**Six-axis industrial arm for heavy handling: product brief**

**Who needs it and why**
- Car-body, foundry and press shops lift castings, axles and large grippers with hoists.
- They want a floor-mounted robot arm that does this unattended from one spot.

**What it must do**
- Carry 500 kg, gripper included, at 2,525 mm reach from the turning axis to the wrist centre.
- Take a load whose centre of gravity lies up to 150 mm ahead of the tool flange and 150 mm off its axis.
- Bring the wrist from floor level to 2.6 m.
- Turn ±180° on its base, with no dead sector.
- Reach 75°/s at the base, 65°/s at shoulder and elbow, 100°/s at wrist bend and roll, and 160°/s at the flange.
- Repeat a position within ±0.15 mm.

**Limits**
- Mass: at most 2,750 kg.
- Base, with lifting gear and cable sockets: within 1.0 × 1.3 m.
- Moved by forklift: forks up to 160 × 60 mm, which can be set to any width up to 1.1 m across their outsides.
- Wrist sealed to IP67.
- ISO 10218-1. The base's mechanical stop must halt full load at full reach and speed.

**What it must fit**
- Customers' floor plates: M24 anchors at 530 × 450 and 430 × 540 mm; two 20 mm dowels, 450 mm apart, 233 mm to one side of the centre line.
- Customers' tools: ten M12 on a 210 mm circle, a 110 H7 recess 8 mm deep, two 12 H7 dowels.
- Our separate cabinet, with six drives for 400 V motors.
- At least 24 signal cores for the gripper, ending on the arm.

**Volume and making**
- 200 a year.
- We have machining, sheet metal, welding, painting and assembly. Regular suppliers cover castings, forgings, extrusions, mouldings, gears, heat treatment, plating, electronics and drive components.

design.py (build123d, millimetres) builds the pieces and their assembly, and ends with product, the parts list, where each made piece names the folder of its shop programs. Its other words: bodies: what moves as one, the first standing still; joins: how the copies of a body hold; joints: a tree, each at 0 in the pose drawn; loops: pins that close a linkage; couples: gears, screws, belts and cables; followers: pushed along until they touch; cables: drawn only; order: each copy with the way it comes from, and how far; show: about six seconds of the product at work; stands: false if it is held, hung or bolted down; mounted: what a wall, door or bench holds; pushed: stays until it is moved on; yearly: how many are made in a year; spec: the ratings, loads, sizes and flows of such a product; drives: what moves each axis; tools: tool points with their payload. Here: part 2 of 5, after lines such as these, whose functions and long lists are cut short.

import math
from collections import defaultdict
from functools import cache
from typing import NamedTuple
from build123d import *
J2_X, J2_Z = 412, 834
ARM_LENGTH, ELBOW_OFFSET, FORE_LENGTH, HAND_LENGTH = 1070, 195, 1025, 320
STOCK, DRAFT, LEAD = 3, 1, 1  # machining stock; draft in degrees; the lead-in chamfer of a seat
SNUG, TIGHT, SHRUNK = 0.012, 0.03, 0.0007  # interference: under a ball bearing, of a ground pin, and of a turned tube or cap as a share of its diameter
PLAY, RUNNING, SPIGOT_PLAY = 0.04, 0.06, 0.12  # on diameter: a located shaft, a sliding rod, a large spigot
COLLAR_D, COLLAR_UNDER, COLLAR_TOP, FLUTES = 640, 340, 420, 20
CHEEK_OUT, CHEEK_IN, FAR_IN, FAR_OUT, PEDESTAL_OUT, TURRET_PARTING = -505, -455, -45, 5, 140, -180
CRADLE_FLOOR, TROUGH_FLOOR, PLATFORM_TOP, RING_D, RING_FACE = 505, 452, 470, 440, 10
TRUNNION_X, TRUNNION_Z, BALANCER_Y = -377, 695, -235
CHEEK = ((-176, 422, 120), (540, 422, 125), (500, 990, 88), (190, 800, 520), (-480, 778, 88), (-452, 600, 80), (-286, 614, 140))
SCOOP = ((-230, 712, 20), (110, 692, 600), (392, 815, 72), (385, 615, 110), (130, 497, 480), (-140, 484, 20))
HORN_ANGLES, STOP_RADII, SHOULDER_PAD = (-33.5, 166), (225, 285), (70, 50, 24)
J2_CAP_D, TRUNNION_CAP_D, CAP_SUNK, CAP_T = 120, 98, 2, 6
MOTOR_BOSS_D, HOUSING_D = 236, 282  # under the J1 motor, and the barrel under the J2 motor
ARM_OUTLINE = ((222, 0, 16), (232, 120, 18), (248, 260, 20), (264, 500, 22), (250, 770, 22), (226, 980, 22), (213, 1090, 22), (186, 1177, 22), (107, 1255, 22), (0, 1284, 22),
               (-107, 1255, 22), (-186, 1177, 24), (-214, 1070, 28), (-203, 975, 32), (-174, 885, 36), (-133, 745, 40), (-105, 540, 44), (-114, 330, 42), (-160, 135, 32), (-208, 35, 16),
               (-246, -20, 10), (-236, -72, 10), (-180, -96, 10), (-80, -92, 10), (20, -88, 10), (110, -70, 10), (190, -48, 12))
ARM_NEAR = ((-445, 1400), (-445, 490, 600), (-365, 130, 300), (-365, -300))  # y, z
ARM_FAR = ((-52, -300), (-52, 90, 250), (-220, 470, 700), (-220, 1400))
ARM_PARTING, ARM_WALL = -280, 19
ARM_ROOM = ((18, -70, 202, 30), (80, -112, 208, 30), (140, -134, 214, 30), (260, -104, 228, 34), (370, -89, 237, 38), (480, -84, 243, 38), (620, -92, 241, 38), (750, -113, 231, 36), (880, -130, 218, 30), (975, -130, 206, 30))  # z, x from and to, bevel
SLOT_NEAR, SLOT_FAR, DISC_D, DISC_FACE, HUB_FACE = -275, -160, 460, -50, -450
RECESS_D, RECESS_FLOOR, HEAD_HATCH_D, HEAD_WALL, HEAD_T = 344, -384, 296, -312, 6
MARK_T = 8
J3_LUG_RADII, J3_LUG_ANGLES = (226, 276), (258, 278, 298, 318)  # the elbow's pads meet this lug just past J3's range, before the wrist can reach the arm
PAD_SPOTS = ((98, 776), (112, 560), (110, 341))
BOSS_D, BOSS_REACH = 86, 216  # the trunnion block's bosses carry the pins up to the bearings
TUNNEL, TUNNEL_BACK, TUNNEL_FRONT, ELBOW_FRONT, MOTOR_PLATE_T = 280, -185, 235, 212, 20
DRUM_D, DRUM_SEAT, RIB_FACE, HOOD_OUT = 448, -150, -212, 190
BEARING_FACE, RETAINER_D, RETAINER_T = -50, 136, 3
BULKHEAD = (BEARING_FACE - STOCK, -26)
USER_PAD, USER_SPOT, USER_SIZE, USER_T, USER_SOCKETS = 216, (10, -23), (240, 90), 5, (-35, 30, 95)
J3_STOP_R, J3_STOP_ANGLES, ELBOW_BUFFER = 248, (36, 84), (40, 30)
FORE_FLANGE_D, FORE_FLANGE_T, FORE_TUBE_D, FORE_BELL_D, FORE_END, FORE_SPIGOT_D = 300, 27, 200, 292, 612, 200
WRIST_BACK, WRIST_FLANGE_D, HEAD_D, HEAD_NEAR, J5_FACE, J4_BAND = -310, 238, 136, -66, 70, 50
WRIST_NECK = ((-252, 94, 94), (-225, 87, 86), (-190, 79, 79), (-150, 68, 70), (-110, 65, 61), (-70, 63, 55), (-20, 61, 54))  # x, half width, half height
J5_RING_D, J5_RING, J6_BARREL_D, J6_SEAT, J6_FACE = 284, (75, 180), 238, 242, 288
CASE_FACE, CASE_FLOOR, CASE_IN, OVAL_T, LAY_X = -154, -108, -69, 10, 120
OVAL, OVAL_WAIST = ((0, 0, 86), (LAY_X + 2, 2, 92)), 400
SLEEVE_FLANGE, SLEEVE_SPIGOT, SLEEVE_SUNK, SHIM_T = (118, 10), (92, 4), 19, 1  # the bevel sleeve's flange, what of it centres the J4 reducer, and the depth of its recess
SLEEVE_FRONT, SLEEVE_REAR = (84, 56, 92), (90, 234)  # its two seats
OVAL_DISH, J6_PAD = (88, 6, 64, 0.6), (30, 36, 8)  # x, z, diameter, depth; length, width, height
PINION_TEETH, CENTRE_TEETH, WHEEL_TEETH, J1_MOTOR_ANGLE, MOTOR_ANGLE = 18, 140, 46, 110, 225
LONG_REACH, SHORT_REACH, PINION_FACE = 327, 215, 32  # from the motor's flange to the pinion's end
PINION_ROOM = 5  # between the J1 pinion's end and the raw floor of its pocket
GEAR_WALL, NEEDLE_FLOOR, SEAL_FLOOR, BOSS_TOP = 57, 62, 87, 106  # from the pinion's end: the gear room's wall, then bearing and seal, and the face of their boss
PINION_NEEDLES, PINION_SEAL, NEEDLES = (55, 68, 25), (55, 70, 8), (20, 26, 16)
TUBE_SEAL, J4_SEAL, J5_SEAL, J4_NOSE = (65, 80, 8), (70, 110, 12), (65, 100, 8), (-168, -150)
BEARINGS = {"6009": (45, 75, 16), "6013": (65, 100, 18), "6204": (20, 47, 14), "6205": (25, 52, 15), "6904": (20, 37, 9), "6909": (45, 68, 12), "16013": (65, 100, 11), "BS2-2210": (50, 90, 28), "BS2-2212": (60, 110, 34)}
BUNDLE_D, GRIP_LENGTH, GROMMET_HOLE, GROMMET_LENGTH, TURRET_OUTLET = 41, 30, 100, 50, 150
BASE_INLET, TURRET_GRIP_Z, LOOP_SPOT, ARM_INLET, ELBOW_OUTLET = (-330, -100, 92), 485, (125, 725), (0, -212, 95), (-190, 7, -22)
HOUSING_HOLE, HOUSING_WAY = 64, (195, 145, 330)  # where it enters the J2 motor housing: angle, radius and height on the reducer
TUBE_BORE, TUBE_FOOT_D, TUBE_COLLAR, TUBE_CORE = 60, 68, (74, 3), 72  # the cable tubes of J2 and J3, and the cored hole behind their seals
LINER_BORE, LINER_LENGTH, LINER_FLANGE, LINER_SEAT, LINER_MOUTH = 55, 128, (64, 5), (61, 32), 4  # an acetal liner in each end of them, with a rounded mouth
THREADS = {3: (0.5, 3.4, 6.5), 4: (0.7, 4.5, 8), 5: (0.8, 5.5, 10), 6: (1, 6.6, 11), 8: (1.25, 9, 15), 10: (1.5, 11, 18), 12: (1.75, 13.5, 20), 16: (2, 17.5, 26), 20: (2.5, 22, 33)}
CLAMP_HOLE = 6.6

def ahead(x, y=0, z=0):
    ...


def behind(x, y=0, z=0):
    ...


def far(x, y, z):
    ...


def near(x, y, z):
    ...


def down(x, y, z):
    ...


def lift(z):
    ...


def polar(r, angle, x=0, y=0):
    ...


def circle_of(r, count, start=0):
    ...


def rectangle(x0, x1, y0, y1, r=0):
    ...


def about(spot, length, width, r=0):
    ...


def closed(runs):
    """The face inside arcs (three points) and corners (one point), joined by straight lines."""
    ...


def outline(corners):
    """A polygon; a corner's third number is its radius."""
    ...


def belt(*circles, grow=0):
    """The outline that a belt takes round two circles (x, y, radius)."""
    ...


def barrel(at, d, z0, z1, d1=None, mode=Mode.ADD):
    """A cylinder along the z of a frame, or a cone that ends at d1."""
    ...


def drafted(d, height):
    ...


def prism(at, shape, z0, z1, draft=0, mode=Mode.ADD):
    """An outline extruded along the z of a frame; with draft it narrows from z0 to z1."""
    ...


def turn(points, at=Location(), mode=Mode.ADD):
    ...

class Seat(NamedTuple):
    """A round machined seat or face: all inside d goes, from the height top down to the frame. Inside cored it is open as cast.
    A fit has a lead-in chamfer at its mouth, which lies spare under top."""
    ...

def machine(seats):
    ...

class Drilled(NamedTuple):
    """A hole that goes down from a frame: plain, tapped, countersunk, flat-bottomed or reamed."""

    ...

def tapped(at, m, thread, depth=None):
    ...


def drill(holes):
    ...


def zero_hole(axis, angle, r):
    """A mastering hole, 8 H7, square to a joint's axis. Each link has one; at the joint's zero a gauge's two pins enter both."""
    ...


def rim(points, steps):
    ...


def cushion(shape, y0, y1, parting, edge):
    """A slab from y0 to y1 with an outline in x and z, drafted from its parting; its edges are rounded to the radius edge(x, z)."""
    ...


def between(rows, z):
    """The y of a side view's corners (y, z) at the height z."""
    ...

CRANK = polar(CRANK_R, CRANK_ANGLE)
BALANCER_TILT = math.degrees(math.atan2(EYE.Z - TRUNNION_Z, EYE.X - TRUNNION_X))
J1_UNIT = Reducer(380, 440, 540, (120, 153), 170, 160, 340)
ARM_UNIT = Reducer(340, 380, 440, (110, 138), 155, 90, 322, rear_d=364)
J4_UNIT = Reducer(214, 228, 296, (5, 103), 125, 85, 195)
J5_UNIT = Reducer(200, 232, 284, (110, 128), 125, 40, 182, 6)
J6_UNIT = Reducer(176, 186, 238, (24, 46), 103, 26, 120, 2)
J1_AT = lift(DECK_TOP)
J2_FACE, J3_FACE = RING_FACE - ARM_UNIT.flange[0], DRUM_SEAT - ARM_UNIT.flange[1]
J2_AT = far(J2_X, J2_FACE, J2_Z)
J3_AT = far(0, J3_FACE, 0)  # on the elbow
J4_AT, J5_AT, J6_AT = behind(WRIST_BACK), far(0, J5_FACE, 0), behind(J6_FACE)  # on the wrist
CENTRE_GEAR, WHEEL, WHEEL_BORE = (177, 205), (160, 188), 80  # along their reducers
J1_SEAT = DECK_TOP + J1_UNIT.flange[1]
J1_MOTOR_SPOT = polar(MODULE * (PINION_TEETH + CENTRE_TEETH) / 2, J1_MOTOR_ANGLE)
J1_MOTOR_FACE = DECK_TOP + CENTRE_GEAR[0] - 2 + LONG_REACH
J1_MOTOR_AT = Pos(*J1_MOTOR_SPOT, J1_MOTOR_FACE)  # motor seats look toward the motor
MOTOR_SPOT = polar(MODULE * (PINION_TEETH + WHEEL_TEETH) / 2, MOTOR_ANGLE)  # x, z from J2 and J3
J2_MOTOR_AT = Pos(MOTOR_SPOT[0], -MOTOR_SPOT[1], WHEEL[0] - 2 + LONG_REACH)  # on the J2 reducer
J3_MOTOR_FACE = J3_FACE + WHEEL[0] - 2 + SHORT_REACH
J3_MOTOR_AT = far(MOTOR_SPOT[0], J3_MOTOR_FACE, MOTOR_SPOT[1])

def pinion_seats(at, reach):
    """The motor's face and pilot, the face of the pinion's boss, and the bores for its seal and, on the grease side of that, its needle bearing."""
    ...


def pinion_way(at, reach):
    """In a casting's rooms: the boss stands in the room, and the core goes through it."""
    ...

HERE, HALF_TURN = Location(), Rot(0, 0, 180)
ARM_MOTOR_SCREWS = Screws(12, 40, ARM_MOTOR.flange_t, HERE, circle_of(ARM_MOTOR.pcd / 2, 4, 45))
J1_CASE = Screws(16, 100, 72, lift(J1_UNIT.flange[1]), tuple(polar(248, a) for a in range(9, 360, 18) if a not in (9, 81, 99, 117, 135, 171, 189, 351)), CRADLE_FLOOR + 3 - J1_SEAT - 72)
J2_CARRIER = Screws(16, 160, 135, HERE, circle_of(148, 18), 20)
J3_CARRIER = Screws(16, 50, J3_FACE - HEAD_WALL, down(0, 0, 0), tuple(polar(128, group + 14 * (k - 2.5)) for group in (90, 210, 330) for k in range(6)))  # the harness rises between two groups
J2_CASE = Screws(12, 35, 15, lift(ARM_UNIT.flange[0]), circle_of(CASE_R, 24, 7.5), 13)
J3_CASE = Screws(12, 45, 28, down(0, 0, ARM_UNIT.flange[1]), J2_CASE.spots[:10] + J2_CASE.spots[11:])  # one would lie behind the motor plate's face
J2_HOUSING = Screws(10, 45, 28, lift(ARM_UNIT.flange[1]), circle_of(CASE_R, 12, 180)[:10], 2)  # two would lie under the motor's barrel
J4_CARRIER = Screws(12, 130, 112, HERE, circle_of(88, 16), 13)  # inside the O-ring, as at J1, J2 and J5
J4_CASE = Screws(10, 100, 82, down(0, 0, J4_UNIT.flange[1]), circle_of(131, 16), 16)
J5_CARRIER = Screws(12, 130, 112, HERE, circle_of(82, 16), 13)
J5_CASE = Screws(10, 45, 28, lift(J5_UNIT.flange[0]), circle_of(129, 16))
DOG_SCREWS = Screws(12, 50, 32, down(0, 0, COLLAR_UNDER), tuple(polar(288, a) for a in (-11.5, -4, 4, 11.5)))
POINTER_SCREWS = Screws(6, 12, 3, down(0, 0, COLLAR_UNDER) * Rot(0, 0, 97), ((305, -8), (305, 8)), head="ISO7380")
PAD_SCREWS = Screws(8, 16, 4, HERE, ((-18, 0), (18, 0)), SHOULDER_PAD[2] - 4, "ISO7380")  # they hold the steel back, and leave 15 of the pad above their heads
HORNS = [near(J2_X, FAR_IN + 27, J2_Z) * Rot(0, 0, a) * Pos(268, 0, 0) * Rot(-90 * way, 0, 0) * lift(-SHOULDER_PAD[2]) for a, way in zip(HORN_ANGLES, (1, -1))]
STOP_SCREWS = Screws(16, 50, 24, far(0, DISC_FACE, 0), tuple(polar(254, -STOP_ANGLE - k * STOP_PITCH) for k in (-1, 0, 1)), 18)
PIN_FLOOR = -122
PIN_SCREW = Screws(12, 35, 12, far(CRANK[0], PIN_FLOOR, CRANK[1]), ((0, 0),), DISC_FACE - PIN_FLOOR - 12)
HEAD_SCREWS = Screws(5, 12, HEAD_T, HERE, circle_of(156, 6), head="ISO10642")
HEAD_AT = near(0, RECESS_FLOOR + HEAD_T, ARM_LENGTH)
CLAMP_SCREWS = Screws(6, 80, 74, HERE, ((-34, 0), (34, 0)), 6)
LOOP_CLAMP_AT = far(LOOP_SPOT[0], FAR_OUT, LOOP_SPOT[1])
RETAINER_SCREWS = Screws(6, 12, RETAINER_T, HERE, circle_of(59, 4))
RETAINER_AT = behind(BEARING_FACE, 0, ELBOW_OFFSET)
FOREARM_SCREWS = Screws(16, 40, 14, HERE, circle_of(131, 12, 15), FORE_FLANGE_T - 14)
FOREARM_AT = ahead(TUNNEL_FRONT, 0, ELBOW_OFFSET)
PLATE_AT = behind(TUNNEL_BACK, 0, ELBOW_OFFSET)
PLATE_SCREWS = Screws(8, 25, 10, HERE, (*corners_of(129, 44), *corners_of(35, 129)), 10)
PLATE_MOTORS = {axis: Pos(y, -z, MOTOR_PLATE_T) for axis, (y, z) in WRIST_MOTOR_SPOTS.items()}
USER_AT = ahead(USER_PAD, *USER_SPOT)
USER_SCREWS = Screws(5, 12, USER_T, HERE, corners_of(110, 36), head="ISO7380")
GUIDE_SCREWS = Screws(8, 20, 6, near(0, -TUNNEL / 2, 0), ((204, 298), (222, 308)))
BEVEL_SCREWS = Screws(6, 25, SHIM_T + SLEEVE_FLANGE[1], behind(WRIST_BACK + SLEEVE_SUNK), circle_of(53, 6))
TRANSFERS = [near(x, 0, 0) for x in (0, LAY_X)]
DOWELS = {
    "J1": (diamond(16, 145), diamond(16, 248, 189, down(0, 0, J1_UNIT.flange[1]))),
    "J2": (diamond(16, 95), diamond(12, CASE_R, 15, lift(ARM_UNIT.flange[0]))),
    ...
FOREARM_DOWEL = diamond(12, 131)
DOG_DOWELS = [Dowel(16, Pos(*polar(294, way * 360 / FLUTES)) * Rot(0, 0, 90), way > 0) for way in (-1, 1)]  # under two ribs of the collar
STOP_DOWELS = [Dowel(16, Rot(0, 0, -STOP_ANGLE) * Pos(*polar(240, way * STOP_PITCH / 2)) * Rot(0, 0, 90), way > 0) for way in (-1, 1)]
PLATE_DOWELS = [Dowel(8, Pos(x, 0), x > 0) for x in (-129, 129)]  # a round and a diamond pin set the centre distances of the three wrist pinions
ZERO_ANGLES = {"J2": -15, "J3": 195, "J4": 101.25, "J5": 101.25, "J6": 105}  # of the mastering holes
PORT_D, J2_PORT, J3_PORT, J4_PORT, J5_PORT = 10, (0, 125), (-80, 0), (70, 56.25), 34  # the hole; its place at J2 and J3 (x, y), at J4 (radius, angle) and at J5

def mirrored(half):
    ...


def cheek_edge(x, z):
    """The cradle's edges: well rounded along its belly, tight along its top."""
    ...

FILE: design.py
def scoop():
    """The shallow scoop in the near cheek: deepest at its front, running out at its rear."""
    face = near(-140, CHEEK_OUT, 0) * Rot(0, 2.2, 0) * Pos(140, 0, 0)
    floor = outline(SCOOP).outer_wire()
    points = [floor.position_at(k / 90) for k in range(90)]
    inward = [Vector(0, 0, 1).cross(points[(k + 1) % 90] - points[k - 1]).normalized() for k in range(90)]
    side = 1 if outline(SCOOP).is_inside(points[0] + inward[0]) else -1
    rings = [rim([p + n * side * inset * min(max((p.X + 200) / 400, 0.1), 1) + Vector(0, 0, z) for p, n in zip(points, inward)], list(range(91))) for inset, z in ((-14, 32), (14, 10), (40, 0))]
    return Solid.make_loft([ring.moved(face) for ring in rings])


@cache
def turret_skin():
    cradle, dish = cushion(outline(CHEEK), CHEEK_OUT, PEDESTAL_OUT, TURRET_PARTING, cheek_edge), scoop()
    side = near(0, 0, 0)
    seat = lambda k, radii: (polar(r, HORN_ANGLES[k] + (2 * k - 1) * math.degrees(math.asin(SHOULDER_PAD[2] / r)), J2_X, J2_Z) for r in radii)
    horn = [(J2_X, J2_Z - 100), *seat(0, (215, 312)), (535, 565, 60), (480, 520)]
    back_horn = [(J2_X - 100, J2_Z - 30), *seat(1, (190, 312)), (70, 770)]
    with BuildPart() as collar:
        turn([(0, COLLAR_UNDER - STOCK), (COLLAR_D / 2, COLLAR_UNDER - STOCK), (COLLAR_D / 2, PLATFORM_TOP, 12), (284, PLATFORM_TOP, 10), (272, CRADLE_FLOOR + 2, 6), (0, CRADLE_FLOOR + 2)])
        flute = extrude(outline(rectangle(COLLAR_D / 2 - 21, COLLAR_D / 2 + 40, -33, 33, 19)), COLLAR_TOP - COLLAR_UNDER - 18, mode=Mode.PRIVATE)
        add([flute.moved(lift(COLLAR_UNDER + 8) * Rot(0, 0, 360 * k / FLUTES + 9)) for k in range(FLUTES)], mode=Mode.SUBTRACT)
        turn([(0, PLATFORM_TOP - 20), (84, PLATFORM_TOP - 20), (78, J1_MOTOR_FACE - 76, 20), (MOTOR_BOSS_D / 2, J1_MOTOR_FACE - 36, 10), (MOTOR_BOSS_D / 2, J1_MOTOR_FACE + STOCK), (0, J1_MOTOR_FACE + STOCK)], Pos(*J1_MOTOR_SPOT))
    with BuildPart() as ring:
        barrel(far(J2_X, 0, J2_Z), RING_D, FAR_IN - 10, RING_FACE + STOCK)
        for shape in (horn, back_horn):
            prism(side, shape, -FAR_IN + 8, -RING_FACE + 1)
    with BuildPart() as skin:
        add(cradle)
        add(dish, mode=Mode.SUBTRACT)
        prism(HERE, [(-600, FAR_OUT), (300, FAR_OUT, 30), (330, 200), (-600, 200)], CRADLE_FLOOR, 1100, mode=Mode.SUBTRACT)
        prism(ahead(0), [(FAR_OUT, 1100), (FAR_OUT, 600, 12), (200, 590), (200, 1100)], 250, 700, mode=Mode.SUBTRACT)
        add([collar.part, ring.part, Solid.make_cone(68, 63, 2 * BALANCER_Y - CHEEK_OUT, Plane(far(TRUNNION_X, 0, TRUNNION_Z)))])
        prism(ahead(0), [(CHEEK_IN, 1100), (CHEEK_IN, 640, 300), (-395, CRADLE_FLOOR, 55), (FAR_IN, CRADLE_FLOOR, 45), (FAR_IN, 1100)], -600, 700, mode=Mode.SUBTRACT)
    return skin.part


@cache
def turret_rooms():
    wall, side = J1_MOTOR_FACE - LONG_REACH + GEAR_WALL, near(0, 0, 0)
    with BuildPart() as hollow:  # the cradle's trough, which runs on under the far cheek into the pedestal
        prism(side, [(-222, 720), (-222, 560), (-150, TROUGH_FLOOR, 60), (505, TROUGH_FLOOR, 95), (497, 720)], -200, 500)
        prism(ahead(0), [(CHEEK_IN - 0.5, 730), (CHEEK_IN + 2, 600), (CHEEK_IN + 2, TROUGH_FLOOR - 1, 50), (112, TROUGH_FLOOR - 1, 50), (112, 566, 15), (2, 566, 15), (2, 486, 8), (FAR_IN - 2, 486, 8), (FAR_IN - 2, 600), (FAR_IN - 60, 730)], -300, 600, mode=Mode.INTERSECT)
        barrel(HERE, 548, 400, 700, mode=Mode.SUBTRACT)
        prism(HERE, rectangle(-400, 342, -10, 200), 484, 700, mode=Mode.SUBTRACT)
        prism(HERE, rectangle(-400, 245, FAR_IN - 5, 200), 400, 700, mode=Mode.SUBTRACT)
    with BuildPart() as rooms:
        add(hollow.part)
        turn([(0, 300), (275, 300), (275, J1_SEAT - STOCK, 2), (217, J1_SEAT - STOCK), (217, 392), (228, 398), (228, 482, 20), (110, 482, 20), (104, 432), (0, 432)])
        for k in range(FLUTES):
            prism(Rot(0, 0, 360 * k / FLUTES), belt((215, 0, 17), (266, 0, 17)), 396, 436)
        barrel(Pos(*J1_MOTOR_SPOT), 124, 432, 490, mode=Mode.SUBTRACT)
        barrel(Pos(*J1_MOTOR_SPOT), 70, J1_MOTOR_FACE - LONG_REACH - PINION_ROOM, wall)
        barrel(J1_MOTOR_AT, 120, BOSS_TOP + STOCK - LONG_REACH, -24)
        pinion_way(J1_MOTOR_AT, LONG_REACH)
        barrel(Pos(*J1_MOTOR_SPOT), 108, J1_MOTOR_FACE - 25, J1_MOTOR_FACE + 20)
        barrel(HERE, 116, 420, 470)
        barrel(HERE, TURRET_OUTLET, 462, 560)
        prism(side, rectangle(-130, 150, CRADLE_FLOOR + 3, 660, 50), -20, 95)  # the harness passes under the far cheek
        barrel(far(J2_X, 0, J2_Z), ARM_UNIT.pilot_d - 2 * STOCK, FAR_IN - 10, RING_FACE + 20)
        for x, z in ((J2_X, J2_Z), (TRUNNION_X, TRUNNION_Z)):
            barrel(far(x, 0, z), 76, CHEEK_OUT - 20, CHEEK_IN + 10)
        barrel(far(TRUNNION_X, 0, TRUNNION_Z), 76, FAR_IN - 10, 55)
        way_in = polar(110, 180 + BALANCER_TILT, TRUNNION_X, TRUNNION_Z)  # the balancer's bosses slide in from behind
        prism(side, belt((TRUNNION_X, TRUNNION_Z, BOSS_D / 2 + 4), (*way_in, BOSS_D / 2 + 4)), CHEEK_IN - 2 * BALANCER_Y, 0.5 - CHEEK_IN)
    return rooms.part


# Each pivot: its frame, its cap, and the float of its outer ring. The reducer locates the lower arm, so the ring at J2 slides in its seat.
PIVOTS = [(near(J2_X, CHEEK_OUT, J2_Z), J2_CAP_D, 1), (near(TRUNNION_X, CHEEK_OUT, TRUNNION_Z), TRUNNION_CAP_D, 0), (far(TRUNNION_X, 2 * BALANCER_Y - CHEEK_OUT, TRUNNION_Z), TRUNNION_CAP_D, 0)]
PIVOT_SHOULDER, PIVOT_END, PIVOT_BEARING = 42, 132, BEARINGS["BS2-2210"]  # from the cheek's outer face
PIVOT_PORTS = [(at * lift(-24) * Rot(0, 0, angle) * ahead(r), r) for (at, *_), (angle, r) in zip(PIVOTS, ((60, 98), (90, 87), (180, 67)))]  # grease, into the outer ring's groove
# Each pin is pressed into its seat, 0.05 tight and 78 long, and a set screw in its groove keeps it from walking
PIN_SEAT, PIN_GROOVE, PIN_NECK, LOCK_SCREW = PIVOT_BEARING[0] - 0.02, 102, (42, 10.4), (10, 20)  # the groove's middle, from the cheek's outer face; its diameter and width


def lock_hole(axis, r):
    """The set screw's hole, from the radius r in to a pin; the frame lies on the pin's axis and looks outward."""
    m, length = LOCK_SCREW
    top = PIN_NECK[0] / 2 + length + 1
    return [Drilled(axis * lift(r), THREADS[m][1], r - top), tapped(axis * lift(top), m, length, length)]


def pivot_seats(at, cap_d, drift):
    return [Seat(at * lift(-CAP_SUNK - CAP_T), cap_d, CAP_SUNK + CAP_T + 1, 76, True, 1),
            Seat(at * lift(-PIVOT_SHOULDER - drift), PIVOT_BEARING[1] + (SNUG if drift else -SNUG), PIVOT_SHOULDER + drift - CAP_SUNK - CAP_T, 76, True)]


TURRET_UNDER = [Seat(down(0, 0, COLLAR_UNDER), COLLAR_D + 4, STOCK + 1, 550), Seat(down(0, 0, J1_SEAT), J1_UNIT.flange_d + 4, STOCK + 1, 434),
                Seat(down(0, 0, J1_SEAT + 19), J1_UNIT.pilot_d, 19, 434, True), Seat(down(0, 0, 446), 130, 15, 116, True, 1)]
TURRET_TOP = pinion_seats(J1_MOTOR_AT, LONG_REACH)
TURRET_FAR = [Seat(far(J2_X, RING_FACE, J2_Z), RING_D + 4, STOCK + 1, ARM_UNIT.pilot_d - 2 * STOCK),
              Seat(far(J2_X, FAR_IN - 1, J2_Z), ARM_UNIT.pilot_d, RING_FACE - FAR_IN + 1, ARM_UNIT.pilot_d - 2 * STOCK, True), *pivot_seats(*PIVOTS[2])]
TURRET_NEAR = [*pivot_seats(*PIVOTS[0]), *pivot_seats(*PIVOTS[1])]
TURRET_CLAMPS = [Drilled(Pos(x, y, TROUGH_FLOOR), CLAMP_HOLE, 40) for x, y in ((-70, -370), (80, -370), (230, -370), (380, -370), (380, -230), (380, -90))]  # drains
HORN_HOLES = [Drilled(far(582, RING_FACE, 643), 25, 66), Drilled(far(147, RING_FACE, 850), CLAMP_HOLE, 66)]
TURRET_PLUGS = [Pos(60, -150, CRADLE_FLOOR), Pos(-170, 70, CRADLE_FLOOR + 2), Pos(150, 110, CRADLE_FLOOR + 2)]  # grease in, level and vent; the outlet is in the base
RING_HOLES = [hole._replace(depth=RING_FACE - FAR_IN + 1) for hole in J2_CASE.moved(J2_AT).tapped()]
TURRET_HOLES = [
    *J1_CASE.moved(J1_AT).clear(), *ARM_MOTOR_SCREWS.moved(J1_MOTOR_AT).tapped(), *RING_HOLES, *DOG_SCREWS.tapped(), *POINTER_SCREWS.tapped(), *CLAMP_SCREWS.moved(LOOP_CLAMP_AT).tapped(),
    *(hole for at in HORNS for hole in PAD_SCREWS.moved(at).tapped()), *HORN_HOLES, *(tapped(at, 12, 14, 32) for at in TURRET_PLUGS),
    DOWELS["J1"][1].moved(J1_AT).seat(), DOWELS["J2"][1].moved(J2_AT).seat(), *(dowel.moved(DOG_SCREWS.at).seat() for dowel in DOG_DOWELS), zero_hole(near(J2_X, -28, J2_Z), ZERO_ANGLES["J2"], RING_D / 2),
    *(tapped(at, 8, 16, r - PIVOT_BEARING[1] / 2 + 1) for at, r in PIVOT_PORTS),
]


def make_turret():
    skin, rooms = turret_skin(), turret_rooms()
    with BuildPart() as turret:
        add(skin)
        add(rooms, mode=Mode.SUBTRACT)
        machine(TURRET_UNDER + TURRET_TOP + TURRET_FAR + TURRET_NEAR)
        drill(TURRET_HOLES + TURRET_CLAMPS)
    return turret.part


HOUSING_SPOT = tuple(J2_MOTOR_AT.position)[:2]
HOUSING_FACE, HOUSING_END = ARM_UNIT.flange[1], J2_MOTOR_AT.position.Z
HOUSING_WALL, HOUSING_CORE = HOUSING_END - LONG_REACH + GEAR_WALL, ARM_UNIT.rear_d - 2 * STOCK
HOUSING_INLET = Rot(0, 0, HOUSING_WAY[0]) * ahead(HOUSING_WAY[1], 0, HOUSING_WAY[2])
HOUSING_PLUGS = [Pos(*polar(125, a), HOUSING_FACE + 38) for a in (-90, 0)]  # grease in and vent; the outlet is in the lower arm
HOUSING_LOCK = lift(WHEEL[0] + 20) * Rot(0, 0, -45) * ahead(94)  # a plugged way to the J2 wheel's teeth, for the pin that locks it in service
RING_CORD, RING_GROOVE = 4, (5.2, 3.1)  # O-rings; the width and depth of their grooves


@cache
def housing_skin():
    with BuildPart() as skin:
        barrel(HERE, ARM_UNIT.flange_d, HOUSING_FACE - STOCK, HOUSING_FACE + 30, drafted(ARM_UNIT.flange_d, 33))
        barrel(HERE, 190, HOUSING_FACE + 29, HOUSING_FACE + 95, 160)
        barrel(Pos(*HOUSING_SPOT), HOUSING_D, HOUSING_FACE - STOCK, HOUSING_END + STOCK, drafted(HOUSING_D, 353))
        barrel(HOUSING_INLET, HOUSING_HOLE + 28, -33, 33)
        for at in HOUSING_PLUGS:
            barrel(at, 34, -9, 0, 28)
    return skin.part


@cache
def housing_rooms():
    wall = HOUSING_WALL
    with BuildPart() as rooms:
        barrel(HERE, HOUSING_CORE, HOUSING_FACE - 20, ARM_UNIT.length - 1)
        prism(HERE, belt((0, 0, 68), (*HOUSING_SPOT, 60)), ARM_UNIT.length - 5, wall)
        turn([(0, ARM_UNIT.length + 6), (118, ARM_UNIT.length + 6, 15), (118, wall, 15), (0, wall)], Pos(*HOUSING_SPOT))
        turn([(0, wall + 27), (122, wall + 27, 12), (118, HOUSING_END - 62, 20), (80, HOUSING_END - 28, 10), (54, HOUSING_END - 24), (54, HOUSING_END + 20), (0, HOUSING_END + 20)], Pos(*HOUSING_SPOT))
        pinion_way(J2_MOTOR_AT, LONG_REACH)
        barrel(HERE, TUBE_CORE, wall - 5, wall + 34)
        barrel(HOUSING_INLET, HOUSING_HOLE + 28, -33, 33, mode=Mode.SUBTRACT)
        barrel(HOUSING_INLET, HOUSING_HOLE, -70, 50)  # the harness enters here
    return rooms.part


HOUSING_UNDER = [Seat(down(0, 0, HOUSING_FACE), 446, STOCK + 1, HOUSING_CORE), Seat(down(0, 0, HOUSING_FACE + RING_GROOVE[1]), ARM_UNIT.rear_d + 2 * RING_GROOVE[0], RING_GROOVE[1]),
                 Seat(down(0, 0, ARM_UNIT.length + 2), ARM_UNIT.rear_d, ARM_UNIT.length + 2 - HOUSING_FACE - RING_GROOVE[1], 120, True), Seat(down(0, 0, HOUSING_WALL + 10), TUBE_SEAL[1], 11, TUBE_CORE, True, 1)]
HOUSING_TOP = [Seat(J2_MOTOR_AT, 274, STOCK + 1, 108), *pinion_seats(J2_MOTOR_AT, LONG_REACH)[1:]]
HOUSING_HOLES = [*J2_HOUSING.clear(), *ARM_MOTOR_SCREWS.moved(J2_MOTOR_AT).tapped(), *(tapped(at, 12, 14, 19) for at in HOUSING_PLUGS), tapped(HOUSING_LOCK, 12, 14, 28)]


def make_j2_motor_housing():
    skin, rooms = housing_skin(), housing_rooms()
    with BuildPart() as housing:
        add(skin)
        add(rooms, mode=Mode.SUBTRACT)
        machine(HOUSING_UNDER + HOUSING_TOP)
        drill(HOUSING_HOLES)
    return housing.part


def arm_body():
    """The arm's outline, drafted from the parting and bevelled along its near edge."""
    points = [Vector(x, 0, z) for x, z, _ in ARM_OUTLINE]
    steps = [0]
    for a, b in zip(points, [*points[1:], points[0]]):
        steps.append(steps[-1] + (b - a).length)
    line = rim(points, steps).edge()
    inward = [Vector(0, -1, 0).cross(line.tangent_at(p)) for p in points]
    slope, rings = math.tan(math.radians(DRAFT + 0.1)), [[], [], [], [], []]
    for p, n, (_, z, bevel) in zip(points, inward, ARM_OUTLINE):
        face, depth = between(ARM_NEAR, z), 0.55 * bevel + 8
        for ring, y, inset in zip(rings, (-480, face - 0.35 * depth, face + depth, ARM_PARTING, -30), (1.35 * bevel, 1.35 * bevel, (ARM_PARTING - face - depth) * slope, 0, (-30 - ARM_PARTING) * slope)):
            ring.append(p + n * inset + Vector(0, y, 0))
    return Solid.make_loft([rim(ring, steps) for ring in rings], ruled=True)


RECESS_LOBE = (36, ARM_LENGTH - 62, 128)
ARM_SLOT = [(320, -5), (-95, -5, 40), (-125, 45, 60), (-215, 140), (-320, 140), (-320, -300), (320, -300)]


@cache
def arm_skin():
    body, side = arm_body(), near(0, 0, 0)
    head = near(0, 0, ARM_LENGTH)
    with BuildPart() as skin:
        add(body)
        prism(ahead(0), [*ARM_NEAR, *ARM_FAR], -400, 400, mode=Mode.INTERSECT)
        prism(side, ARM_SLOT, -SLOT_NEAR, 30, mode=Mode.SUBTRACT)
        barrel(far(0, 0, 0), DISC_D, SLOT_FAR, DISC_FACE + STOCK, drafted(DISC_D, 113))
        prism(side, belt((0, 0, 120), (*CRANK, 62)), -SLOT_FAR - 1, -DISC_FACE - STOCK + 0.5, DRAFT)
        prism(side, rectangle(-62, 88, 190, 278, 24), 190, -DISC_FACE - STOCK + 0.3, DRAFT)
        prism(near(0, 0, 0) * Rot(0, 0, ZERO_ANGLES["J2"]), rectangle(DISC_D / 2 - 15, DISC_D / 2 + MARK_T, -22, 22, 4), -DISC_FACE + 2, -DISC_FACE + 40)  # J2 zero mark
        barrel(side, 176, 360, -HUB_FACE + STOCK, 150)
        for x, z in PAD_SPOTS:
            slope = math.degrees(math.atan2(between(ARM_NEAR, z + 1) - between(ARM_NEAR, z), 1))
            prism(near(x, between(ARM_NEAR, z), z) * Rot(-slope, 0, 0), belt((-44, 0, 25), (44, 0, 25)), -3, 6, 20)
        prism(head, [(*polar(r, a), 6) for r, angles in zip(J3_LUG_RADII, (J3_LUG_ANGLES[::-1], J3_LUG_ANGLES)) for a in angles], 232, 178, 2)  # J3 stop
        barrel(head, RECESS_D - 14, -RECESS_FLOOR - 1, 450, RECESS_D + 6, mode=Mode.SUBTRACT)
        barrel(near(RECESS_LOBE[0], 0, RECESS_LOBE[1]), 120, -RECESS_FLOOR - 0.5, 450, 2 * RECESS_LOBE[2] + 10, mode=Mode.SUBTRACT)
    return skin.part

@cache
def arm_rooms():
    sections = []
    for z, x0, x1, bevel in ARM_ROOM:
        y0, y1 = between(ARM_NEAR, z) + ARM_WALL, between(ARM_FAR, z) - ARM_WALL
        sections.append(outline([(x0, y0 + 0.75 * bevel, 20), (x0 + bevel, y0, 20), (x1, y0, 30), (x1, y1, 20), (x0, y1, 20)]).outer_wire().moved(lift(z)))
    head = far(0, 0, ARM_LENGTH)
    with BuildPart() as rooms:
        add(Solid.make_loft(sections, ruled=True))
        barrel(head, RECESS_D + 44, -470, RECESS_FLOOR + 22, mode=Mode.SUBTRACT)
        barrel(far(RECESS_LOBE[0], 0, RECESS_LOBE[1]), 180, -440, RECESS_FLOOR + 21, mode=Mode.SUBTRACT)
        barrel(head, ARM_UNIT.pilot_d + 54, HEAD_WALL + 4, -150, mode=Mode.SUBTRACT)
        barrel(head, HEAD_HATCH_D, HEAD_WALL - STOCK, HEAD_WALL + 5, mode=Mode.SUBTRACT)
        barrel(far(0, 0, 0), 380, SLOT_FAR + 10, 0, mode=Mode.SUBTRACT)
        barrel(head, 368, RECESS_FLOOR + 20, HEAD_WALL - STOCK)
        barrel(head, HEAD_HATCH_D, RECESS_FLOOR - 20, HEAD_WALL - STOCK - 1)
        prism(near(0, 0, 0), rectangle(-75, 75, 0, ARM_INLET[2] + GROMMET_LENGTH / 2, 15), 140, 290, mode=Mode.SUBTRACT)
        prism(near(0, 0, 0), rectangle(-62, 62, -44, ARM_INLET[2] - GROMMET_LENGTH / 2, 8), -SLOT_FAR - 10, -SLOT_NEAR - 3)  # the harness turns up out of J2
        barrel(Pos(*ARM_INLET), GROMMET_HOLE, -GROMMET_LENGTH + 15, GROMMET_LENGTH - 15)
        prism(near(0, 0, 0), rectangle(-135, 160, -52, 60, 35), -SLOT_NEAR - 10, 342)
        prism(near(0, 0, 0), rectangle(-38, 64, 200, 256, 15), 98, 215)
        barrel(near(0, 0, 0), 44, -CHEEK_OUT - PIVOT_END - STOCK, -HUB_FACE + 20)
        barrel(near(CRANK[0], 0, CRANK[1]), 58, -SLOT_NEAR - 10, 385)
        barrel(near(CRANK[0], 0, CRANK[1]), 34, STOCK - PIN_FLOOR, -SLOT_FAR + 10)
        for at, face in ((far(0, 0, 0), J2_FACE), (head, J3_FACE)):
            barrel(at, ARM_UNIT.output_d - 2 * STOCK, face + STOCK, face + 20)
            barrel(at, ARM_UNIT.pilot_d + 14, face + 8, face + 80)
    return rooms.part


TUBE_FOOT = SLOT_FAR + 10 - J2_FACE  # the J2 cable tube's mouth, along its reducer
J3_COLLAR = HEAD_WALL + LINER_FLANGE[1] + TUBE_COLLAR[1]  # the J3 cable tube is sunk, so that its mouth is flush with the wall
HUB_LOCK, HUB_LOCK_R = ahead(0, CHEEK_OUT + PIN_GROOVE, 0), 83
ARM_FAR_SEATS = [Seat(far(0, DISC_FACE, 0), 572, STOCK + 1, ARM_UNIT.pilot_d + 14), Seat(far(0, J2_FACE, 0), ARM_UNIT.output_d, 9, 0, True, 1),
                 Seat(far(0, J3_FACE, ARM_LENGTH), ARM_UNIT.output_d, 9, 0, True, 1), Seat(far(0, J2_FACE + TUBE_FOOT - 1, 0), TUBE_FOOT_D, 1 - TUBE_FOOT, 0, True)]
ARM_NEAR_SEATS = [Seat(near(0, HUB_FACE, 0), 156, STOCK + 1), Seat(near(0, CHEEK_OUT + PIVOT_END, 0), PIN_SEAT, CHEEK_OUT + PIVOT_END - HUB_FACE, 44, True),
                  Seat(HEAD_AT, 329, HEAD_T + 1, HEAD_HATCH_D), Seat(near(0, HEAD_WALL, ARM_LENGTH), 288, STOCK + 1),
                  Seat(near(0, J3_COLLAR, ARM_LENGTH), TUBE_COLLAR[0] + 2, J3_COLLAR - HEAD_WALL), Seat(near(0, J3_FACE + 1, ARM_LENGTH), TUBE_FOOT_D, J3_FACE + 1 - J3_COLLAR, 0, True),
                  Seat(near(CRANK[0], SLOT_NEAR + 1, CRANK[1]), 66, 92, 58, True, 1), Seat(near(CRANK[0], PIN_FLOOR, CRANK[1]), 40, PIN_FLOOR - SLOT_FAR + 1, 0, True, 1)]
ARM_CLAMPS = [Drilled(near(x + dx, between(ARM_NEAR, z) - 6, z), 6.8, 50) for x, z in PAD_SPOTS for dx in (-44, 44)]
ARM_FAR_CLAMPS = [Drilled(far(x + dx, between(ARM_FAR, z) + 4, z), CLAMP_HOLE, 45) for x, z in PAD_SPOTS[:2] for dx in (-44, 44)]
ARM_DRAINS = [Drilled(far(x, J2_FACE + 8, z), CLAMP_HOLE, J2_FACE + 8 - SLOT_FAR) for x, z in (polar(185, a) for a in (232, 270, 308))]
ARM_PLUGS = {J2_FACE - SLOT_FAR + 1: near(J2_PORT[0], SLOT_FAR, -J2_PORT[1]), J3_FACE - HEAD_WALL + 1: near(J3_PORT[0], HEAD_WALL, ARM_LENGTH - J3_PORT[1])}  # by depth: the grease outlets of J2 and J3
ARM_HOLES = [
    *(tapped(hole.at, 8, 16, hole.depth) for hole in ARM_CLAMPS), *J2_CARRIER.moved(far(0, J2_FACE, 0)).tapped(), *J3_CARRIER.moved(lift(ARM_LENGTH) * J3_AT).clear(),
    *STOP_SCREWS.tapped(), *PIN_SCREW.clear(), *HEAD_SCREWS.moved(HEAD_AT).tapped(20 - HEAD_T), *(tapped(at, 12, 14, depth) for depth, at in ARM_PLUGS.items()), *lock_hole(HUB_LOCK, HUB_LOCK_R),
    DOWELS["J2"][0].moved(far(0, J2_FACE, 0)).seat(), DOWELS["J3"][0].moved(lift(ARM_LENGTH) * J3_AT).seat(), *(dowel.moved(STOP_SCREWS.at).seat() for dowel in STOP_DOWELS),
    zero_hole(near(0, -70, 0), ZERO_ANGLES["J2"], DISC_D / 2 + MARK_T), zero_hole(near(0, -245, ARM_LENGTH), ZERO_ANGLES["J3"], 219),
]


def make_lower_arm():
    skin, rooms = arm_skin(), arm_rooms()
    with BuildPart() as arm:
        add(skin)
        add(rooms, mode=Mode.SUBTRACT)
        machine(ARM_FAR_SEATS + ARM_NEAR_SEATS)
        drill(ARM_HOLES + ARM_FAR_CLAMPS + ARM_DRAINS)
    return arm.part


def tunnel(half, r):
    """The elbow's tunnel in y and z, its top and bottom drafted from the middle."""
    lean = half * math.tan(math.radians(DRAFT + 0.1))
    return [(-half, lean - half, r), (0, -half), (half, lean - half, r), (half, half - lean, r), (0, half), (-half, half - lean, r)]


ELBOW_EARS = [polar(DRUM_D / 2 + 16, a) for a in (216, 258, 300)]
J3_PADS = [near(0, -190, 0) * Rot(0, 0, a) * Pos(J3_STOP_R, 0, 0) * Rot(-90 * way, 0, 0) for a, way in zip(J3_STOP_ANGLES, (-1, 1))]
ELBOW_PAD, LOW_PADS, LOW_PAD_T = -92, (88, 160), 8
MOTOR_PAD, MOTOR_PAD_FOOT = (184, 184, 20), 60
USER_PAD_OUTLINE = about((0, 0), USER_SIZE[0] + 8, USER_SIZE[1] + 4, 6)


@cache
def elbow_skin():
    side, front = near(0, 0, 0), ELBOW_FRONT
    nose = [(front, 190), (front, -72, 30), (184, -122, 40), (118, -156, 60)]
    rib = [polar(r, a) for r, a in ((195, 84), (278, 84), (278, 68), (246, 61), (246, 48), (272, 44), (272, 36), (195, 36))]
    with BuildPart() as skin:
        barrel(side, DRUM_D, 0, STOCK - DRUM_SEAT, drafted(DRUM_D, STOCK - DRUM_SEAT))
        prism(ahead(0), rectangle(-122, 10, -100, 100), front, DRUM_D, mode=Mode.SUBTRACT)
        prism(ahead(0, 0, ELBOW_OFFSET), tunnel(TUNNEL / 2, 55), TUNNEL_BACK - STOCK, front + 2)
        prism(side, [*nose, (0, -100), (0, 190)], 0, 146)
        prism(side, [*nose, (-170, -168, 50), (-186, 190)], 0, -J3_MOTOR_FACE + 6, DRAFT)
        prism(side, [(front, 130, 20), *nose[1:], (48, -146, 10), (48, 130, 10)], -20, -HOOD_OUT, 0.3)
        prism(side, about(MOTOR_SPOT, *MOTOR_PAD), -MOTOR_PAD_FOOT, -J3_MOTOR_FACE - STOCK, DRAFT)
        prism(side, [(*p, 6 * (1 < k < 6)) for k, p in enumerate(rib)], 100, -RIB_FACE)
        barrel(side, DRUM_D + 2, STOCK - DRUM_SEAT, 1 - RIB_FACE, DRUM_D + 6, mode=Mode.SUBTRACT)
        for x, z in ELBOW_EARS:
            prism(side, belt((x * 0.8, z * 0.8, 30), (x, z, 15)), 0, 18, 3)
        prism(ahead(0), rectangle(-160, 200, 46, 400), -260, TUNNEL_BACK - STOCK, mode=Mode.SUBTRACT)
        barrel(ahead(0, 0, ELBOW_OFFSET), FORE_FLANGE_D, front - 22, TUNNEL_FRONT + STOCK)
        prism(side, rectangle(front - 21, TUNNEL_FRONT - 1, 280, 324, 5), 60, TUNNEL / 2)  # for the guide's bracket
        prism(USER_AT, USER_PAD_OUTLINE, -20, STOCK)
        prism(Pos(ELBOW_PAD, 0, ELBOW_OFFSET), belt((0, -35, 18), (0, 35, 18)), TUNNEL / 2 - 5, TUNNEL / 2 + 22)
        for x in LOW_PADS:
            prism(Pos(x, 0, ELBOW_OFFSET), belt((0, -35, 18), (0, 35, 18)), TUNNEL / 2 - 5, TUNNEL / 2 + LOW_PAD_T)
    return skin.part


@cache
def elbow_rooms():
    side, axis = near(0, 0, 0), ahead(0, 0, ELBOW_OFFSET)
    wall = J3_MOTOR_FACE - SHORT_REACH + GEAR_WALL
    chamber = ((0, 0, 68), (*MOTOR_SPOT, 48))
    with BuildPart() as rooms:
        prism(side, [(190, 32, 10), (190, -66, 20), (165, -108, 30), (110, -136, 40), (-150, -146, 35), (-165, 32, 10)], 108, -J3_MOTOR_FACE + 26)
        prism(side, belt(*chamber, grow=20), 120, -wall - 27, mode=Mode.SUBTRACT)
        prism(side, [(188, 30, 10), (188, -64, 20), (163, -106, 30), (70, -124, 10), (70, 30, 10)], -50, -HOOD_OUT + 20)
        prism(side, rectangle(70, 186, 10, 108, 12), -142, -HOOD_OUT + 21)
        barrel(near(62, 0, 232), 48, 100, 136)  # a blind pocket that thins the rib's root
        prism(USER_AT, rectangle(-60, 112, -22, 22, 15), -40, 20)
        barrel(behind(*ELBOW_OUTLET), GROMMET_HOLE, -50, 50)  # the harness leaves here
        barrel(J3_MOTOR_AT, 108, -30, 20)
        pinion_way(J3_MOTOR_AT, SHORT_REACH)
        barrel(far(0, 0, 0), TUBE_CORE, wall - 5, wall + 34)
        prism(side, belt(*chamber), 140, -wall)
        barrel(side, HOUSING_CORE, -DRUM_SEAT - 16, 170)
        prism(axis, rectangle(-117, 117, -117, 117, 45), TUNNEL_BACK - 20, BULKHEAD[0])
        prism(axis, rectangle(-117, 117, -117, 117, 45), BULKHEAD[1], ELBOW_FRONT - 26)
        barrel(axis, 88, BULKHEAD[0] - 1, BULKHEAD[1] + 1)
        barrel(axis, FORE_SPIGOT_D - 20, 150, TUNNEL_FRONT + 20)
    return rooms.part


ELBOW_NEAR = [Seat(near(0, DRUM_SEAT, 0), ARM_UNIT.flange_d + 6, STOCK + 1, HOUSING_CORE), Seat(near(0, DRUM_SEAT + 19, 0), ARM_UNIT.rear_d, 19, 96, True),
              Seat(near(0, J3_MOTOR_FACE - SHORT_REACH + GEAR_WALL + 10, 0), TUBE_SEAL[1], 11, TUBE_CORE, True, 1)]
NOSE_SEAT = Seat(PLATE_AT * PLATE_MOTORS["J4"] * lift(J4_NOSE[0] - 1), NEEDLES[1], NEEDLES[2] + 2, 0, True, 1)  # the J4 pinion's nose runs in the bulkhead
ELBOW_FAR = pinion_seats(J3_MOTOR_AT, SHORT_REACH)[1:]
ELBOW_BACK = [Seat(RETAINER_AT, RETAINER_D + 4, STOCK + 1, 88), Seat(RETAINER_AT * lift(-BEARINGS["6013"][2]), BEARINGS["6013"][1] - SNUG, BEARINGS["6013"][2], 88, True)]
ELBOW_AHEAD = [Seat(FOREARM_AT, FORE_FLANGE_D + 4, STOCK + 1, FORE_SPIGOT_D - 20), Seat(FOREARM_AT * lift(-10), FORE_SPIGOT_D, 10, FORE_SPIGOT_D - 20, True)]
ELBOW_FACES = {"back": (PLATE_AT, rectangle(-160, 146, -146, 149, 8)), "user": (USER_AT, rectangle(-128, 128, -50, 50)), "motor": (J3_MOTOR_AT, rectangle(-96, 96, -96, 96, 6))}
BULKHEAD_PLUGS = [behind(BULKHEAD[0], y, ELBOW_OFFSET + z) for y, z in circle_of(78, 8, 22.5)]  # they close the holes that it is clamped by
ELBOW_CLAMPS = [*(Drilled(near(x, -18, z), CLAMP_HOLE, 18) for x, z in ELBOW_EARS), *(Drilled(at, CLAMP_HOLE, BULKHEAD[1] - BULKHEAD[0]) for at in BULKHEAD_PLUGS)]
ELBOW_PLUGS = {46: Pos(ELBOW_PAD, 0, ELBOW_OFFSET + TUNNEL / 2 + 22), 24: near(-125, -TUNNEL / 2, ELBOW_OFFSET + 70),
               96: near(0, -120, 0) * Rot(0, 0, MOTOR_ANGLE) * ahead(221.5),
               156: near(0, -120, 0) * Rot(0, 0, 315) * ahead(221.5)}  # by depth: grease for the wrist's spur gears, their vent, grease for J3, and the way to the J3 wheel's teeth for its lock pin
ELBOW_DOWEL_SEATS = [dowel.moved(PLATE_AT).seat() for dowel in PLATE_DOWELS]
ELBOW_HOLES = [
    *J3_CASE.moved(J3_AT).tapped(), *ARM_MOTOR_SCREWS.moved(J3_MOTOR_AT).tapped(26), *FOREARM_SCREWS.moved(FOREARM_AT).tapped(), *PLATE_SCREWS.moved(PLATE_AT).tapped(),
    *USER_SCREWS.moved(USER_AT).tapped(), *GUIDE_SCREWS.tapped(), *(tapped(at, 10, 17) for at in J3_PADS), Drilled(near(polar(254, 74)[0], RIB_FACE, polar(254, 74)[1]), 22, 50),
    DOWELS["J3"][1].moved(J3_AT).seat(), FOREARM_DOWEL.moved(FOREARM_AT).seat(), zero_hole(near(0, -100, 0), ZERO_ANGLES["J3"], DRUM_D / 2 - 1),
    *(tapped(at, 12, 14, depth) for depth, at in ELBOW_PLUGS.items()), *(tapped(at, 8, 15, BULKHEAD[1] - BULKHEAD[0]) for at in BULKHEAD_PLUGS), *RETAINER_SCREWS.moved(RETAINER_AT).tapped(),
    *(tapped(Pos(x, y, ELBOW_OFFSET + TUNNEL / 2 + LOW_PAD_T), 8, 12) for x in LOW_PADS for y in (-35, 35)),
]


def make_elbow_housing():
    skin, rooms = elbow_skin(), elbow_rooms()
    with BuildPart() as elbow:
        add(skin)
        add(rooms, mode=Mode.SUBTRACT)
        machine([*ELBOW_NEAR, *ELBOW_FAR, *ELBOW_BACK, NOSE_SEAT, *ELBOW_AHEAD])
        for at, shape in ELBOW_FACES.values():
            prism(at, shape, 0, STOCK + 1, mode=Mode.SUBTRACT)
        drill(ELBOW_HOLES + ELBOW_DOWEL_SEATS + ELBOW_CLAMPS)
    return elbow.part


FORE_SPAN = FORE_END - TUNNEL_FRONT
FORE_PADS, FORE_PAD_T = (128, 231), 15
FORE_WALL, FORE_WEB, FORE_WEB_BORE = 14, (248, 266), J4_SEAL[1] - 2 * STOCK  # the web and its seal close the J4 reducer's grease room


@cache
def forearm_skin():
    flange, tube, bell = FORE_FLANGE_D / 2, FORE_TUBE_D / 2, FORE_BELL_D / 2
    with BuildPart() as skin:
        turn([(0, -8 - STOCK), (flange + STOCK, -8 - STOCK), (flange + STOCK, FORE_FLANGE_T + STOCK), (114, FORE_FLANGE_T + STOCK + 2, 5), (tube + 1, 72, 80), (tube - 2, 266, 30), (bell - 4, 330, 40), (bell, FORE_SPAN + STOCK), (0, FORE_SPAN + STOCK)])
        for z in FORE_PADS:
            for side in (-1, 1):
                prism(ahead(0, 0, z), [(60, -17), (tube + FORE_PAD_T, -15, 5), (tube + FORE_PAD_T, 15, 5), (60, 17)], 0, side * 36, 2)
    return skin.part


@cache
def forearm_rooms():
    r = FORE_TUBE_D / 2 - FORE_WALL
    with BuildPart() as rooms:
        web = ((r - 2, FORE_WEB[0], 8), (FORE_WEB_BORE / 2, FORE_WEB[0]), (FORE_WEB_BORE / 2, FORE_WEB[1]), (r - 2, FORE_WEB[1], 6))
        turn([(0, -30), (r, -30), *web, (r, 280, 12), (J4_UNIT.pilot_d / 2 - STOCK, 320, 20), (J4_UNIT.pilot_d / 2 - STOCK, FORE_SPAN + 20), (0, FORE_SPAN + 20)])
    return rooms.part


J4_ON_FOREARM = FOREARM_AT.inverse() * Pos(FORE_LENGTH, 0, ELBOW_OFFSET) * J4_AT
FORE_SEAL_SEAT = Seat(lift(FORE_WEB[1] - J4_SEAL[2]), J4_SEAL[1], J4_SEAL[2] + 1, FORE_WEB_BORE, True, 1)
WEB_PLUGS = [Pos(x, y, FORE_WEB[1]) for x, y in circle_of(67, 4, 45)]  # they close the holes that it is clamped by
BELL_PLUGS = [lift(340) * Rot(0, 0, a) * ahead(FORE_BELL_D / 2 - 2) for a in (-56.25, 56.25)]  # J4's grease inlet and vent; the outlet is in the wrist body
FOREARM_CLAMPS = [Drilled(at * down(0, 0, FORE_WEB[0] - FORE_WEB[1]), CLAMP_HOLE, FORE_WEB[1] - FORE_WEB[0]) for at in WEB_PLUGS]
WEB_HOLES = [tapped(at, 8, 15, FORE_WEB[1] - FORE_WEB[0]) for at in WEB_PLUGS]
FOREARM_HOLES = [*FOREARM_SCREWS.clear(), *J4_CASE.moved(J4_ON_FOREARM).tapped(), *(tapped(far(x, FORE_TUBE_D / 2 + FORE_PAD_T, z), 8, 12) for z in FORE_PADS for x in (-22, 22)),
                 DOWELS["J4"][1].moved(J4_ON_FOREARM).seat(), *(tapped(at, 12, 16, 36) for at in BELL_PLUGS), zero_hole(lift(FORE_SPAN - 15), ZERO_ANGLES["J4"], FORE_BELL_D / 2 - 1)]


def make_forearm():
    skin, rooms = forearm_skin(), forearm_rooms()
    spigot, flange = (FORE_SPIGOT_D - SPIGOT_PLAY) / 2, FORE_FLANGE_D / 2
    with BuildPart() as forearm:
        add(skin)
        add(rooms, mode=Mode.SUBTRACT)
        turn([(0, -20), (170, -20), (170, 36), (115, 36), (115, FORE_FLANGE_T), (flange - 1, FORE_FLANGE_T), (flange, FORE_FLANGE_T - 1), (flange, 1), (flange - 1, 0), (spigot, 0), (spigot, -7), (spigot - 1, -8), (0, -8)], mode=Mode.SUBTRACT)
        turn([(0, FORE_SPAN - 25), (J4_UNIT.pilot_d / 2, FORE_SPAN - 25), (J4_UNIT.pilot_d / 2, FORE_SPAN - 1), (J4_UNIT.pilot_d / 2 + 1, FORE_SPAN), (170, FORE_SPAN), (170, FORE_SPAN + 10), (0, FORE_SPAN + 10)], mode=Mode.SUBTRACT)
        machine([FORE_SEAL_SEAT])
        drill([*FOREARM_HOLES, *WEB_HOLES, FOREARM_DOWEL.socket()])
    return forearm.part


@cache
def wrist_skin():
    neck = Solid.make_loft([Wire([Edge.make_ellipse(y, z, Plane(ahead(x)))]) for x, y, z in WRIST_NECK])
    flange = WRIST_FLANGE_D / 2
    with BuildPart() as skin:
        add(neck)
        turn([(0, WRIST_BACK - STOCK), (flange, WRIST_BACK - STOCK), (flange, -274, 4), (112, -273), (110, -244, 5), (70, -240), (0, -240)], ahead(0))
        barrel(near(0, 0, 0), HEAD_D, 0, -HEAD_NEAR + STOCK, drafted(HEAD_D, 68))
        turn([(0, 0), (HEAD_D / 2, 0), (HEAD_D / 2 - 1, 30, 12), (114, 46, 4), (114, J5_FACE + STOCK), (0, J5_FACE + STOCK)], far(0, 0, 0))
        for side in (-1, 1):
            for way in (-1, 1):
                prism(near(0, 0, 0), [(-212, side * 50), (-208, side * 90, 4), (-146, side * 74, 4), (-142, side * 50)], 0, way * 26, 2)  # J5 stops
        barrel(near(-178, 0, 0), 40, 60, 82, 34)
    return skin.part


@cache
def wrist_rooms():
    with BuildPart() as rooms:
        barrel(ahead(0), 84, WRIST_BACK - 20, -235)
        barrel(ahead(0), 88, -236, 0)
        barrel(behind(0), 90, *SLEEVE_FRONT[1:], mode=Mode.SUBTRACT)
        barrel(behind(0), SLEEVE_FRONT[0] - 4, SLEEVE_FRONT[1] - 1, SLEEVE_FRONT[2] + 1)
        barrel(far(0, 0, 0), 90, HEAD_NEAR - 20, 0)
        barrel(far(0, 0, 0), 94, -44, J5_FACE + 20)
    return rooms.part


WRIST_REAR = [Seat(J4_AT, WRIST_FLANGE_D + 4, STOCK + 1, 84), Seat(BEVEL_SCREWS.at, SLEEVE_FLANGE[0] + 2, SLEEVE_SUNK, 84), Seat(behind(-SLEEVE_REAR[1]), SLEEVE_REAR[0], -WRIST_BACK - SLEEVE_SUNK - SLEEVE_REAR[1], 84, True)]
WRIST_DEEP = Seat(behind(1 - SLEEVE_FRONT[1]), SLEEVE_FRONT[0], SLEEVE_FRONT[2] - SLEEVE_FRONT[1] + 2, SLEEVE_FRONT[0] - 4)  # bored in line with the rear seat
WRIST_FAR = [Seat(J5_AT, 232, STOCK + 1, 94), Seat(J5_AT * lift(-8), 100, 8, 94, True)]
J5_SEAT_DEPTH = BEARINGS["16013"][2] + J5_SEAL[2]  # one bore takes J5's near bearing and, outside that, a lip seal that runs on the transfer sleeve
J5_SEAT = Seat(near(0, HEAD_NEAR + J5_SEAT_DEPTH, 0), BEARINGS["16013"][1] - SNUG, J5_SEAT_DEPTH, 90, True)
WRIST_NEAR = [Seat(near(0, HEAD_NEAR, 0), HEAD_D + 2, STOCK + 1, 90), J5_SEAT]
WRIST_PLUG = near(-178, -82, 0)
J4_OUTLET = J4_AT * Rot(0, 0, J4_PORT[1]) * ahead(WRIST_FLANGE_D / 2, 0, -27)  # J4's grease leaves here
J5_THREAD, J5_DRILLED = 21, 24  # the carrier's holes end short of the bevel sleeve's seat
WRIST_HOLES = [*J4_CARRIER.moved(J4_AT).tapped(), *(tapped(at, J5_CARRIER.m, J5_THREAD, J5_DRILLED) for at in J5_CARRIER.moved(J5_AT).frames()),
               *BEVEL_SCREWS.tapped(), tapped(WRIST_PLUG, 12, 14, 40),
               Drilled(J4_AT * Pos(*polar(*J4_PORT)), PORT_D, 27), tapped(J4_OUTLET, 12, 14, WRIST_FLANGE_D / 2 - J4_PORT[0] + 7), *(tapped(near(-156, -26, z), 8, 12) for z in (-68, 68)),
               DOWELS["J4"][0].moved(J4_AT).seat(), DOWELS["J5"][0].moved(J5_AT).seat(), zero_hole(ahead(WRIST_BACK + 20), ZERO_ANGLES["J4"], WRIST_FLANGE_D / 2), zero_hole(near(0, J5_FACE - 11, 0), ZERO_ANGLES["J5"], 114)]


def make_wrist_body():
    skin, rooms = wrist_skin(), wrist_rooms()
    with BuildPart() as body:
        add(skin)
        add(rooms, mode=Mode.SUBTRACT)
        machine([*WRIST_REAR, WRIST_DEEP, *WRIST_FAR, *WRIST_NEAR])
        drill(WRIST_HOLES)
    return body.part


def oval(grow=0):
    """The gear case's outline: two lobes, straight below and waisted above."""
    (x0, z0, r0), (x1, z1, r1) = OVAL
    span, way = math.hypot(x1 - x0, z1 - z0), math.degrees(math.atan2(z1 - z0, x1 - x0))
    corner = lambda a, b, opposite: math.degrees(math.acos((a * a + b * b - opposite * opposite) / (2 * a * b)))
    under = way - math.degrees(math.acos((r0 - r1) / span))
    rear, front = way + corner(span, r0 + OVAL_WAIST, r1 + OVAL_WAIST), way + 180 - corner(span, r1 + OVAL_WAIST, r0 + OVAL_WAIST)
    arc = lambda r, centre, *angles: [Vector(*polar(r, a, *centre)) for a in angles]
    return closed([arc(r1 + grow, (x1, z1), under, 0, front), arc(OVAL_WAIST - grow, polar(r0 + OVAL_WAIST, rear, x0, z0), front + 180, (front + rear) / 2 + 180, rear + 180), arc(r0 + grow, (x0, z0), rear, 180, under)])


@cache
def tilt_skin():
    side, r = near(0, 0, 0), J6_BARREL_D / 2
    with BuildPart() as skin:
        turn([(0, 120), (72, 128), (r, 176, 6), (r, J6_SEAT + STOCK), (0, J6_SEAT + STOCK)], ahead(0))
        prism(side, mirrored([(200, 100), (158, 100, 10), (62, 0.01)])[:3] + [(158, -100, 10), (200, -100)], -J5_RING[0] - 2, -CASE_IN + 2)
        barrel(near(LAY_X, 0, 0), 90, -J5_RING[0] - 1, -CASE_IN + 1)
        barrel(side, HEAD_D + 12, -100, 100, mode=Mode.SUBTRACT)
        turn([(0, 20), (HEAD_D / 2 + 6, 24), (119, 42), (119, 100), (0, 100)], far(0, 0, 0), mode=Mode.SUBTRACT)
        prism(side, oval(1.5), -CASE_IN, -CASE_FACE + STOCK, DRAFT)
        barrel(far(0, 0, 0), J5_RING_D + 4, J5_RING[0], J5_RING[1] + STOCK, drafted(J5_RING_D + 4, 108))
        prism(side, mirrored([(70, 120), (222, 100, 14)]), -J5_RING[0], -118, DRAFT)
        prism(HERE, [(100, 100), (224, 100), (205, 122, 20), (135, 160), (100, 160)], -48, 48)
        prism(down(J6_SEAT - J6_PAD[0] / 2, 0, 0), about((0, 0), *J6_PAD[:2], 4), r - 6, r + J6_PAD[2])
    return skin.part


@cache
def tilt_rooms():
    side = near(0, 0, 0)
    with BuildPart() as rooms:
        prism(side, belt((0, 0, 67), (LAY_X, 0, 67)), -CASE_FLOOR + STOCK, -CASE_FACE + 20)
        barrel(side, 59, -CASE_IN - 10, -CASE_FLOOR + 10)
        barrel(near(LAY_X, 0, 0), 59, -29, -CASE_FLOOR + 10)
        turn([(0, LAY_X), (31, LAY_X), (31, 140), (48, 146), (J6_UNIT.pilot_d / 2 - STOCK, 178, 8), (J6_UNIT.pilot_d / 2 - STOCK, J6_SEAT + 20), (0, J6_SEAT + 20)], ahead(0))
        barrel(far(0, 0, 0), J5_UNIT.pilot_d - 2 * STOCK, J5_RING[0] - 3, J5_RING[1] + 20)
    return rooms.part


TILT_NEAR = [seat for at, end in zip(TRANSFERS, (-CASE_IN - 1, 46)) for seat in (Seat(at * lift(-CASE_FLOOR), 100, STOCK + 1, 59), Seat(at * lift(end), 65 + PLAY, -CASE_FLOOR - end, 59, True))]
TILT_FAR = [Seat(far(0, J5_RING[1], 0), J5_RING_D + 6, STOCK + 1, 226), Seat(far(0, J5_RING[0] - 1, 0), J5_UNIT.pilot_d, J5_RING[1] - J5_RING[0] + 1, 226, True)]
TILT_AHEAD = [Seat(ahead(J6_SEAT), J6_BARREL_D + 4, STOCK + 1, 180), Seat(ahead(183), J6_UNIT.pilot_d, J6_SEAT - 183, 180, True)]
TILT_CLAMPS = [Drilled(at, CLAMP_HOLE, J5_RING[1] - J5_RING[0]) for at in J5_CASE.moved(J5_AT).frames()[4:13:4]]
TILT_PLUG = down(184, 0, -J6_BARREL_D / 2)  # the wrist's grease outlet
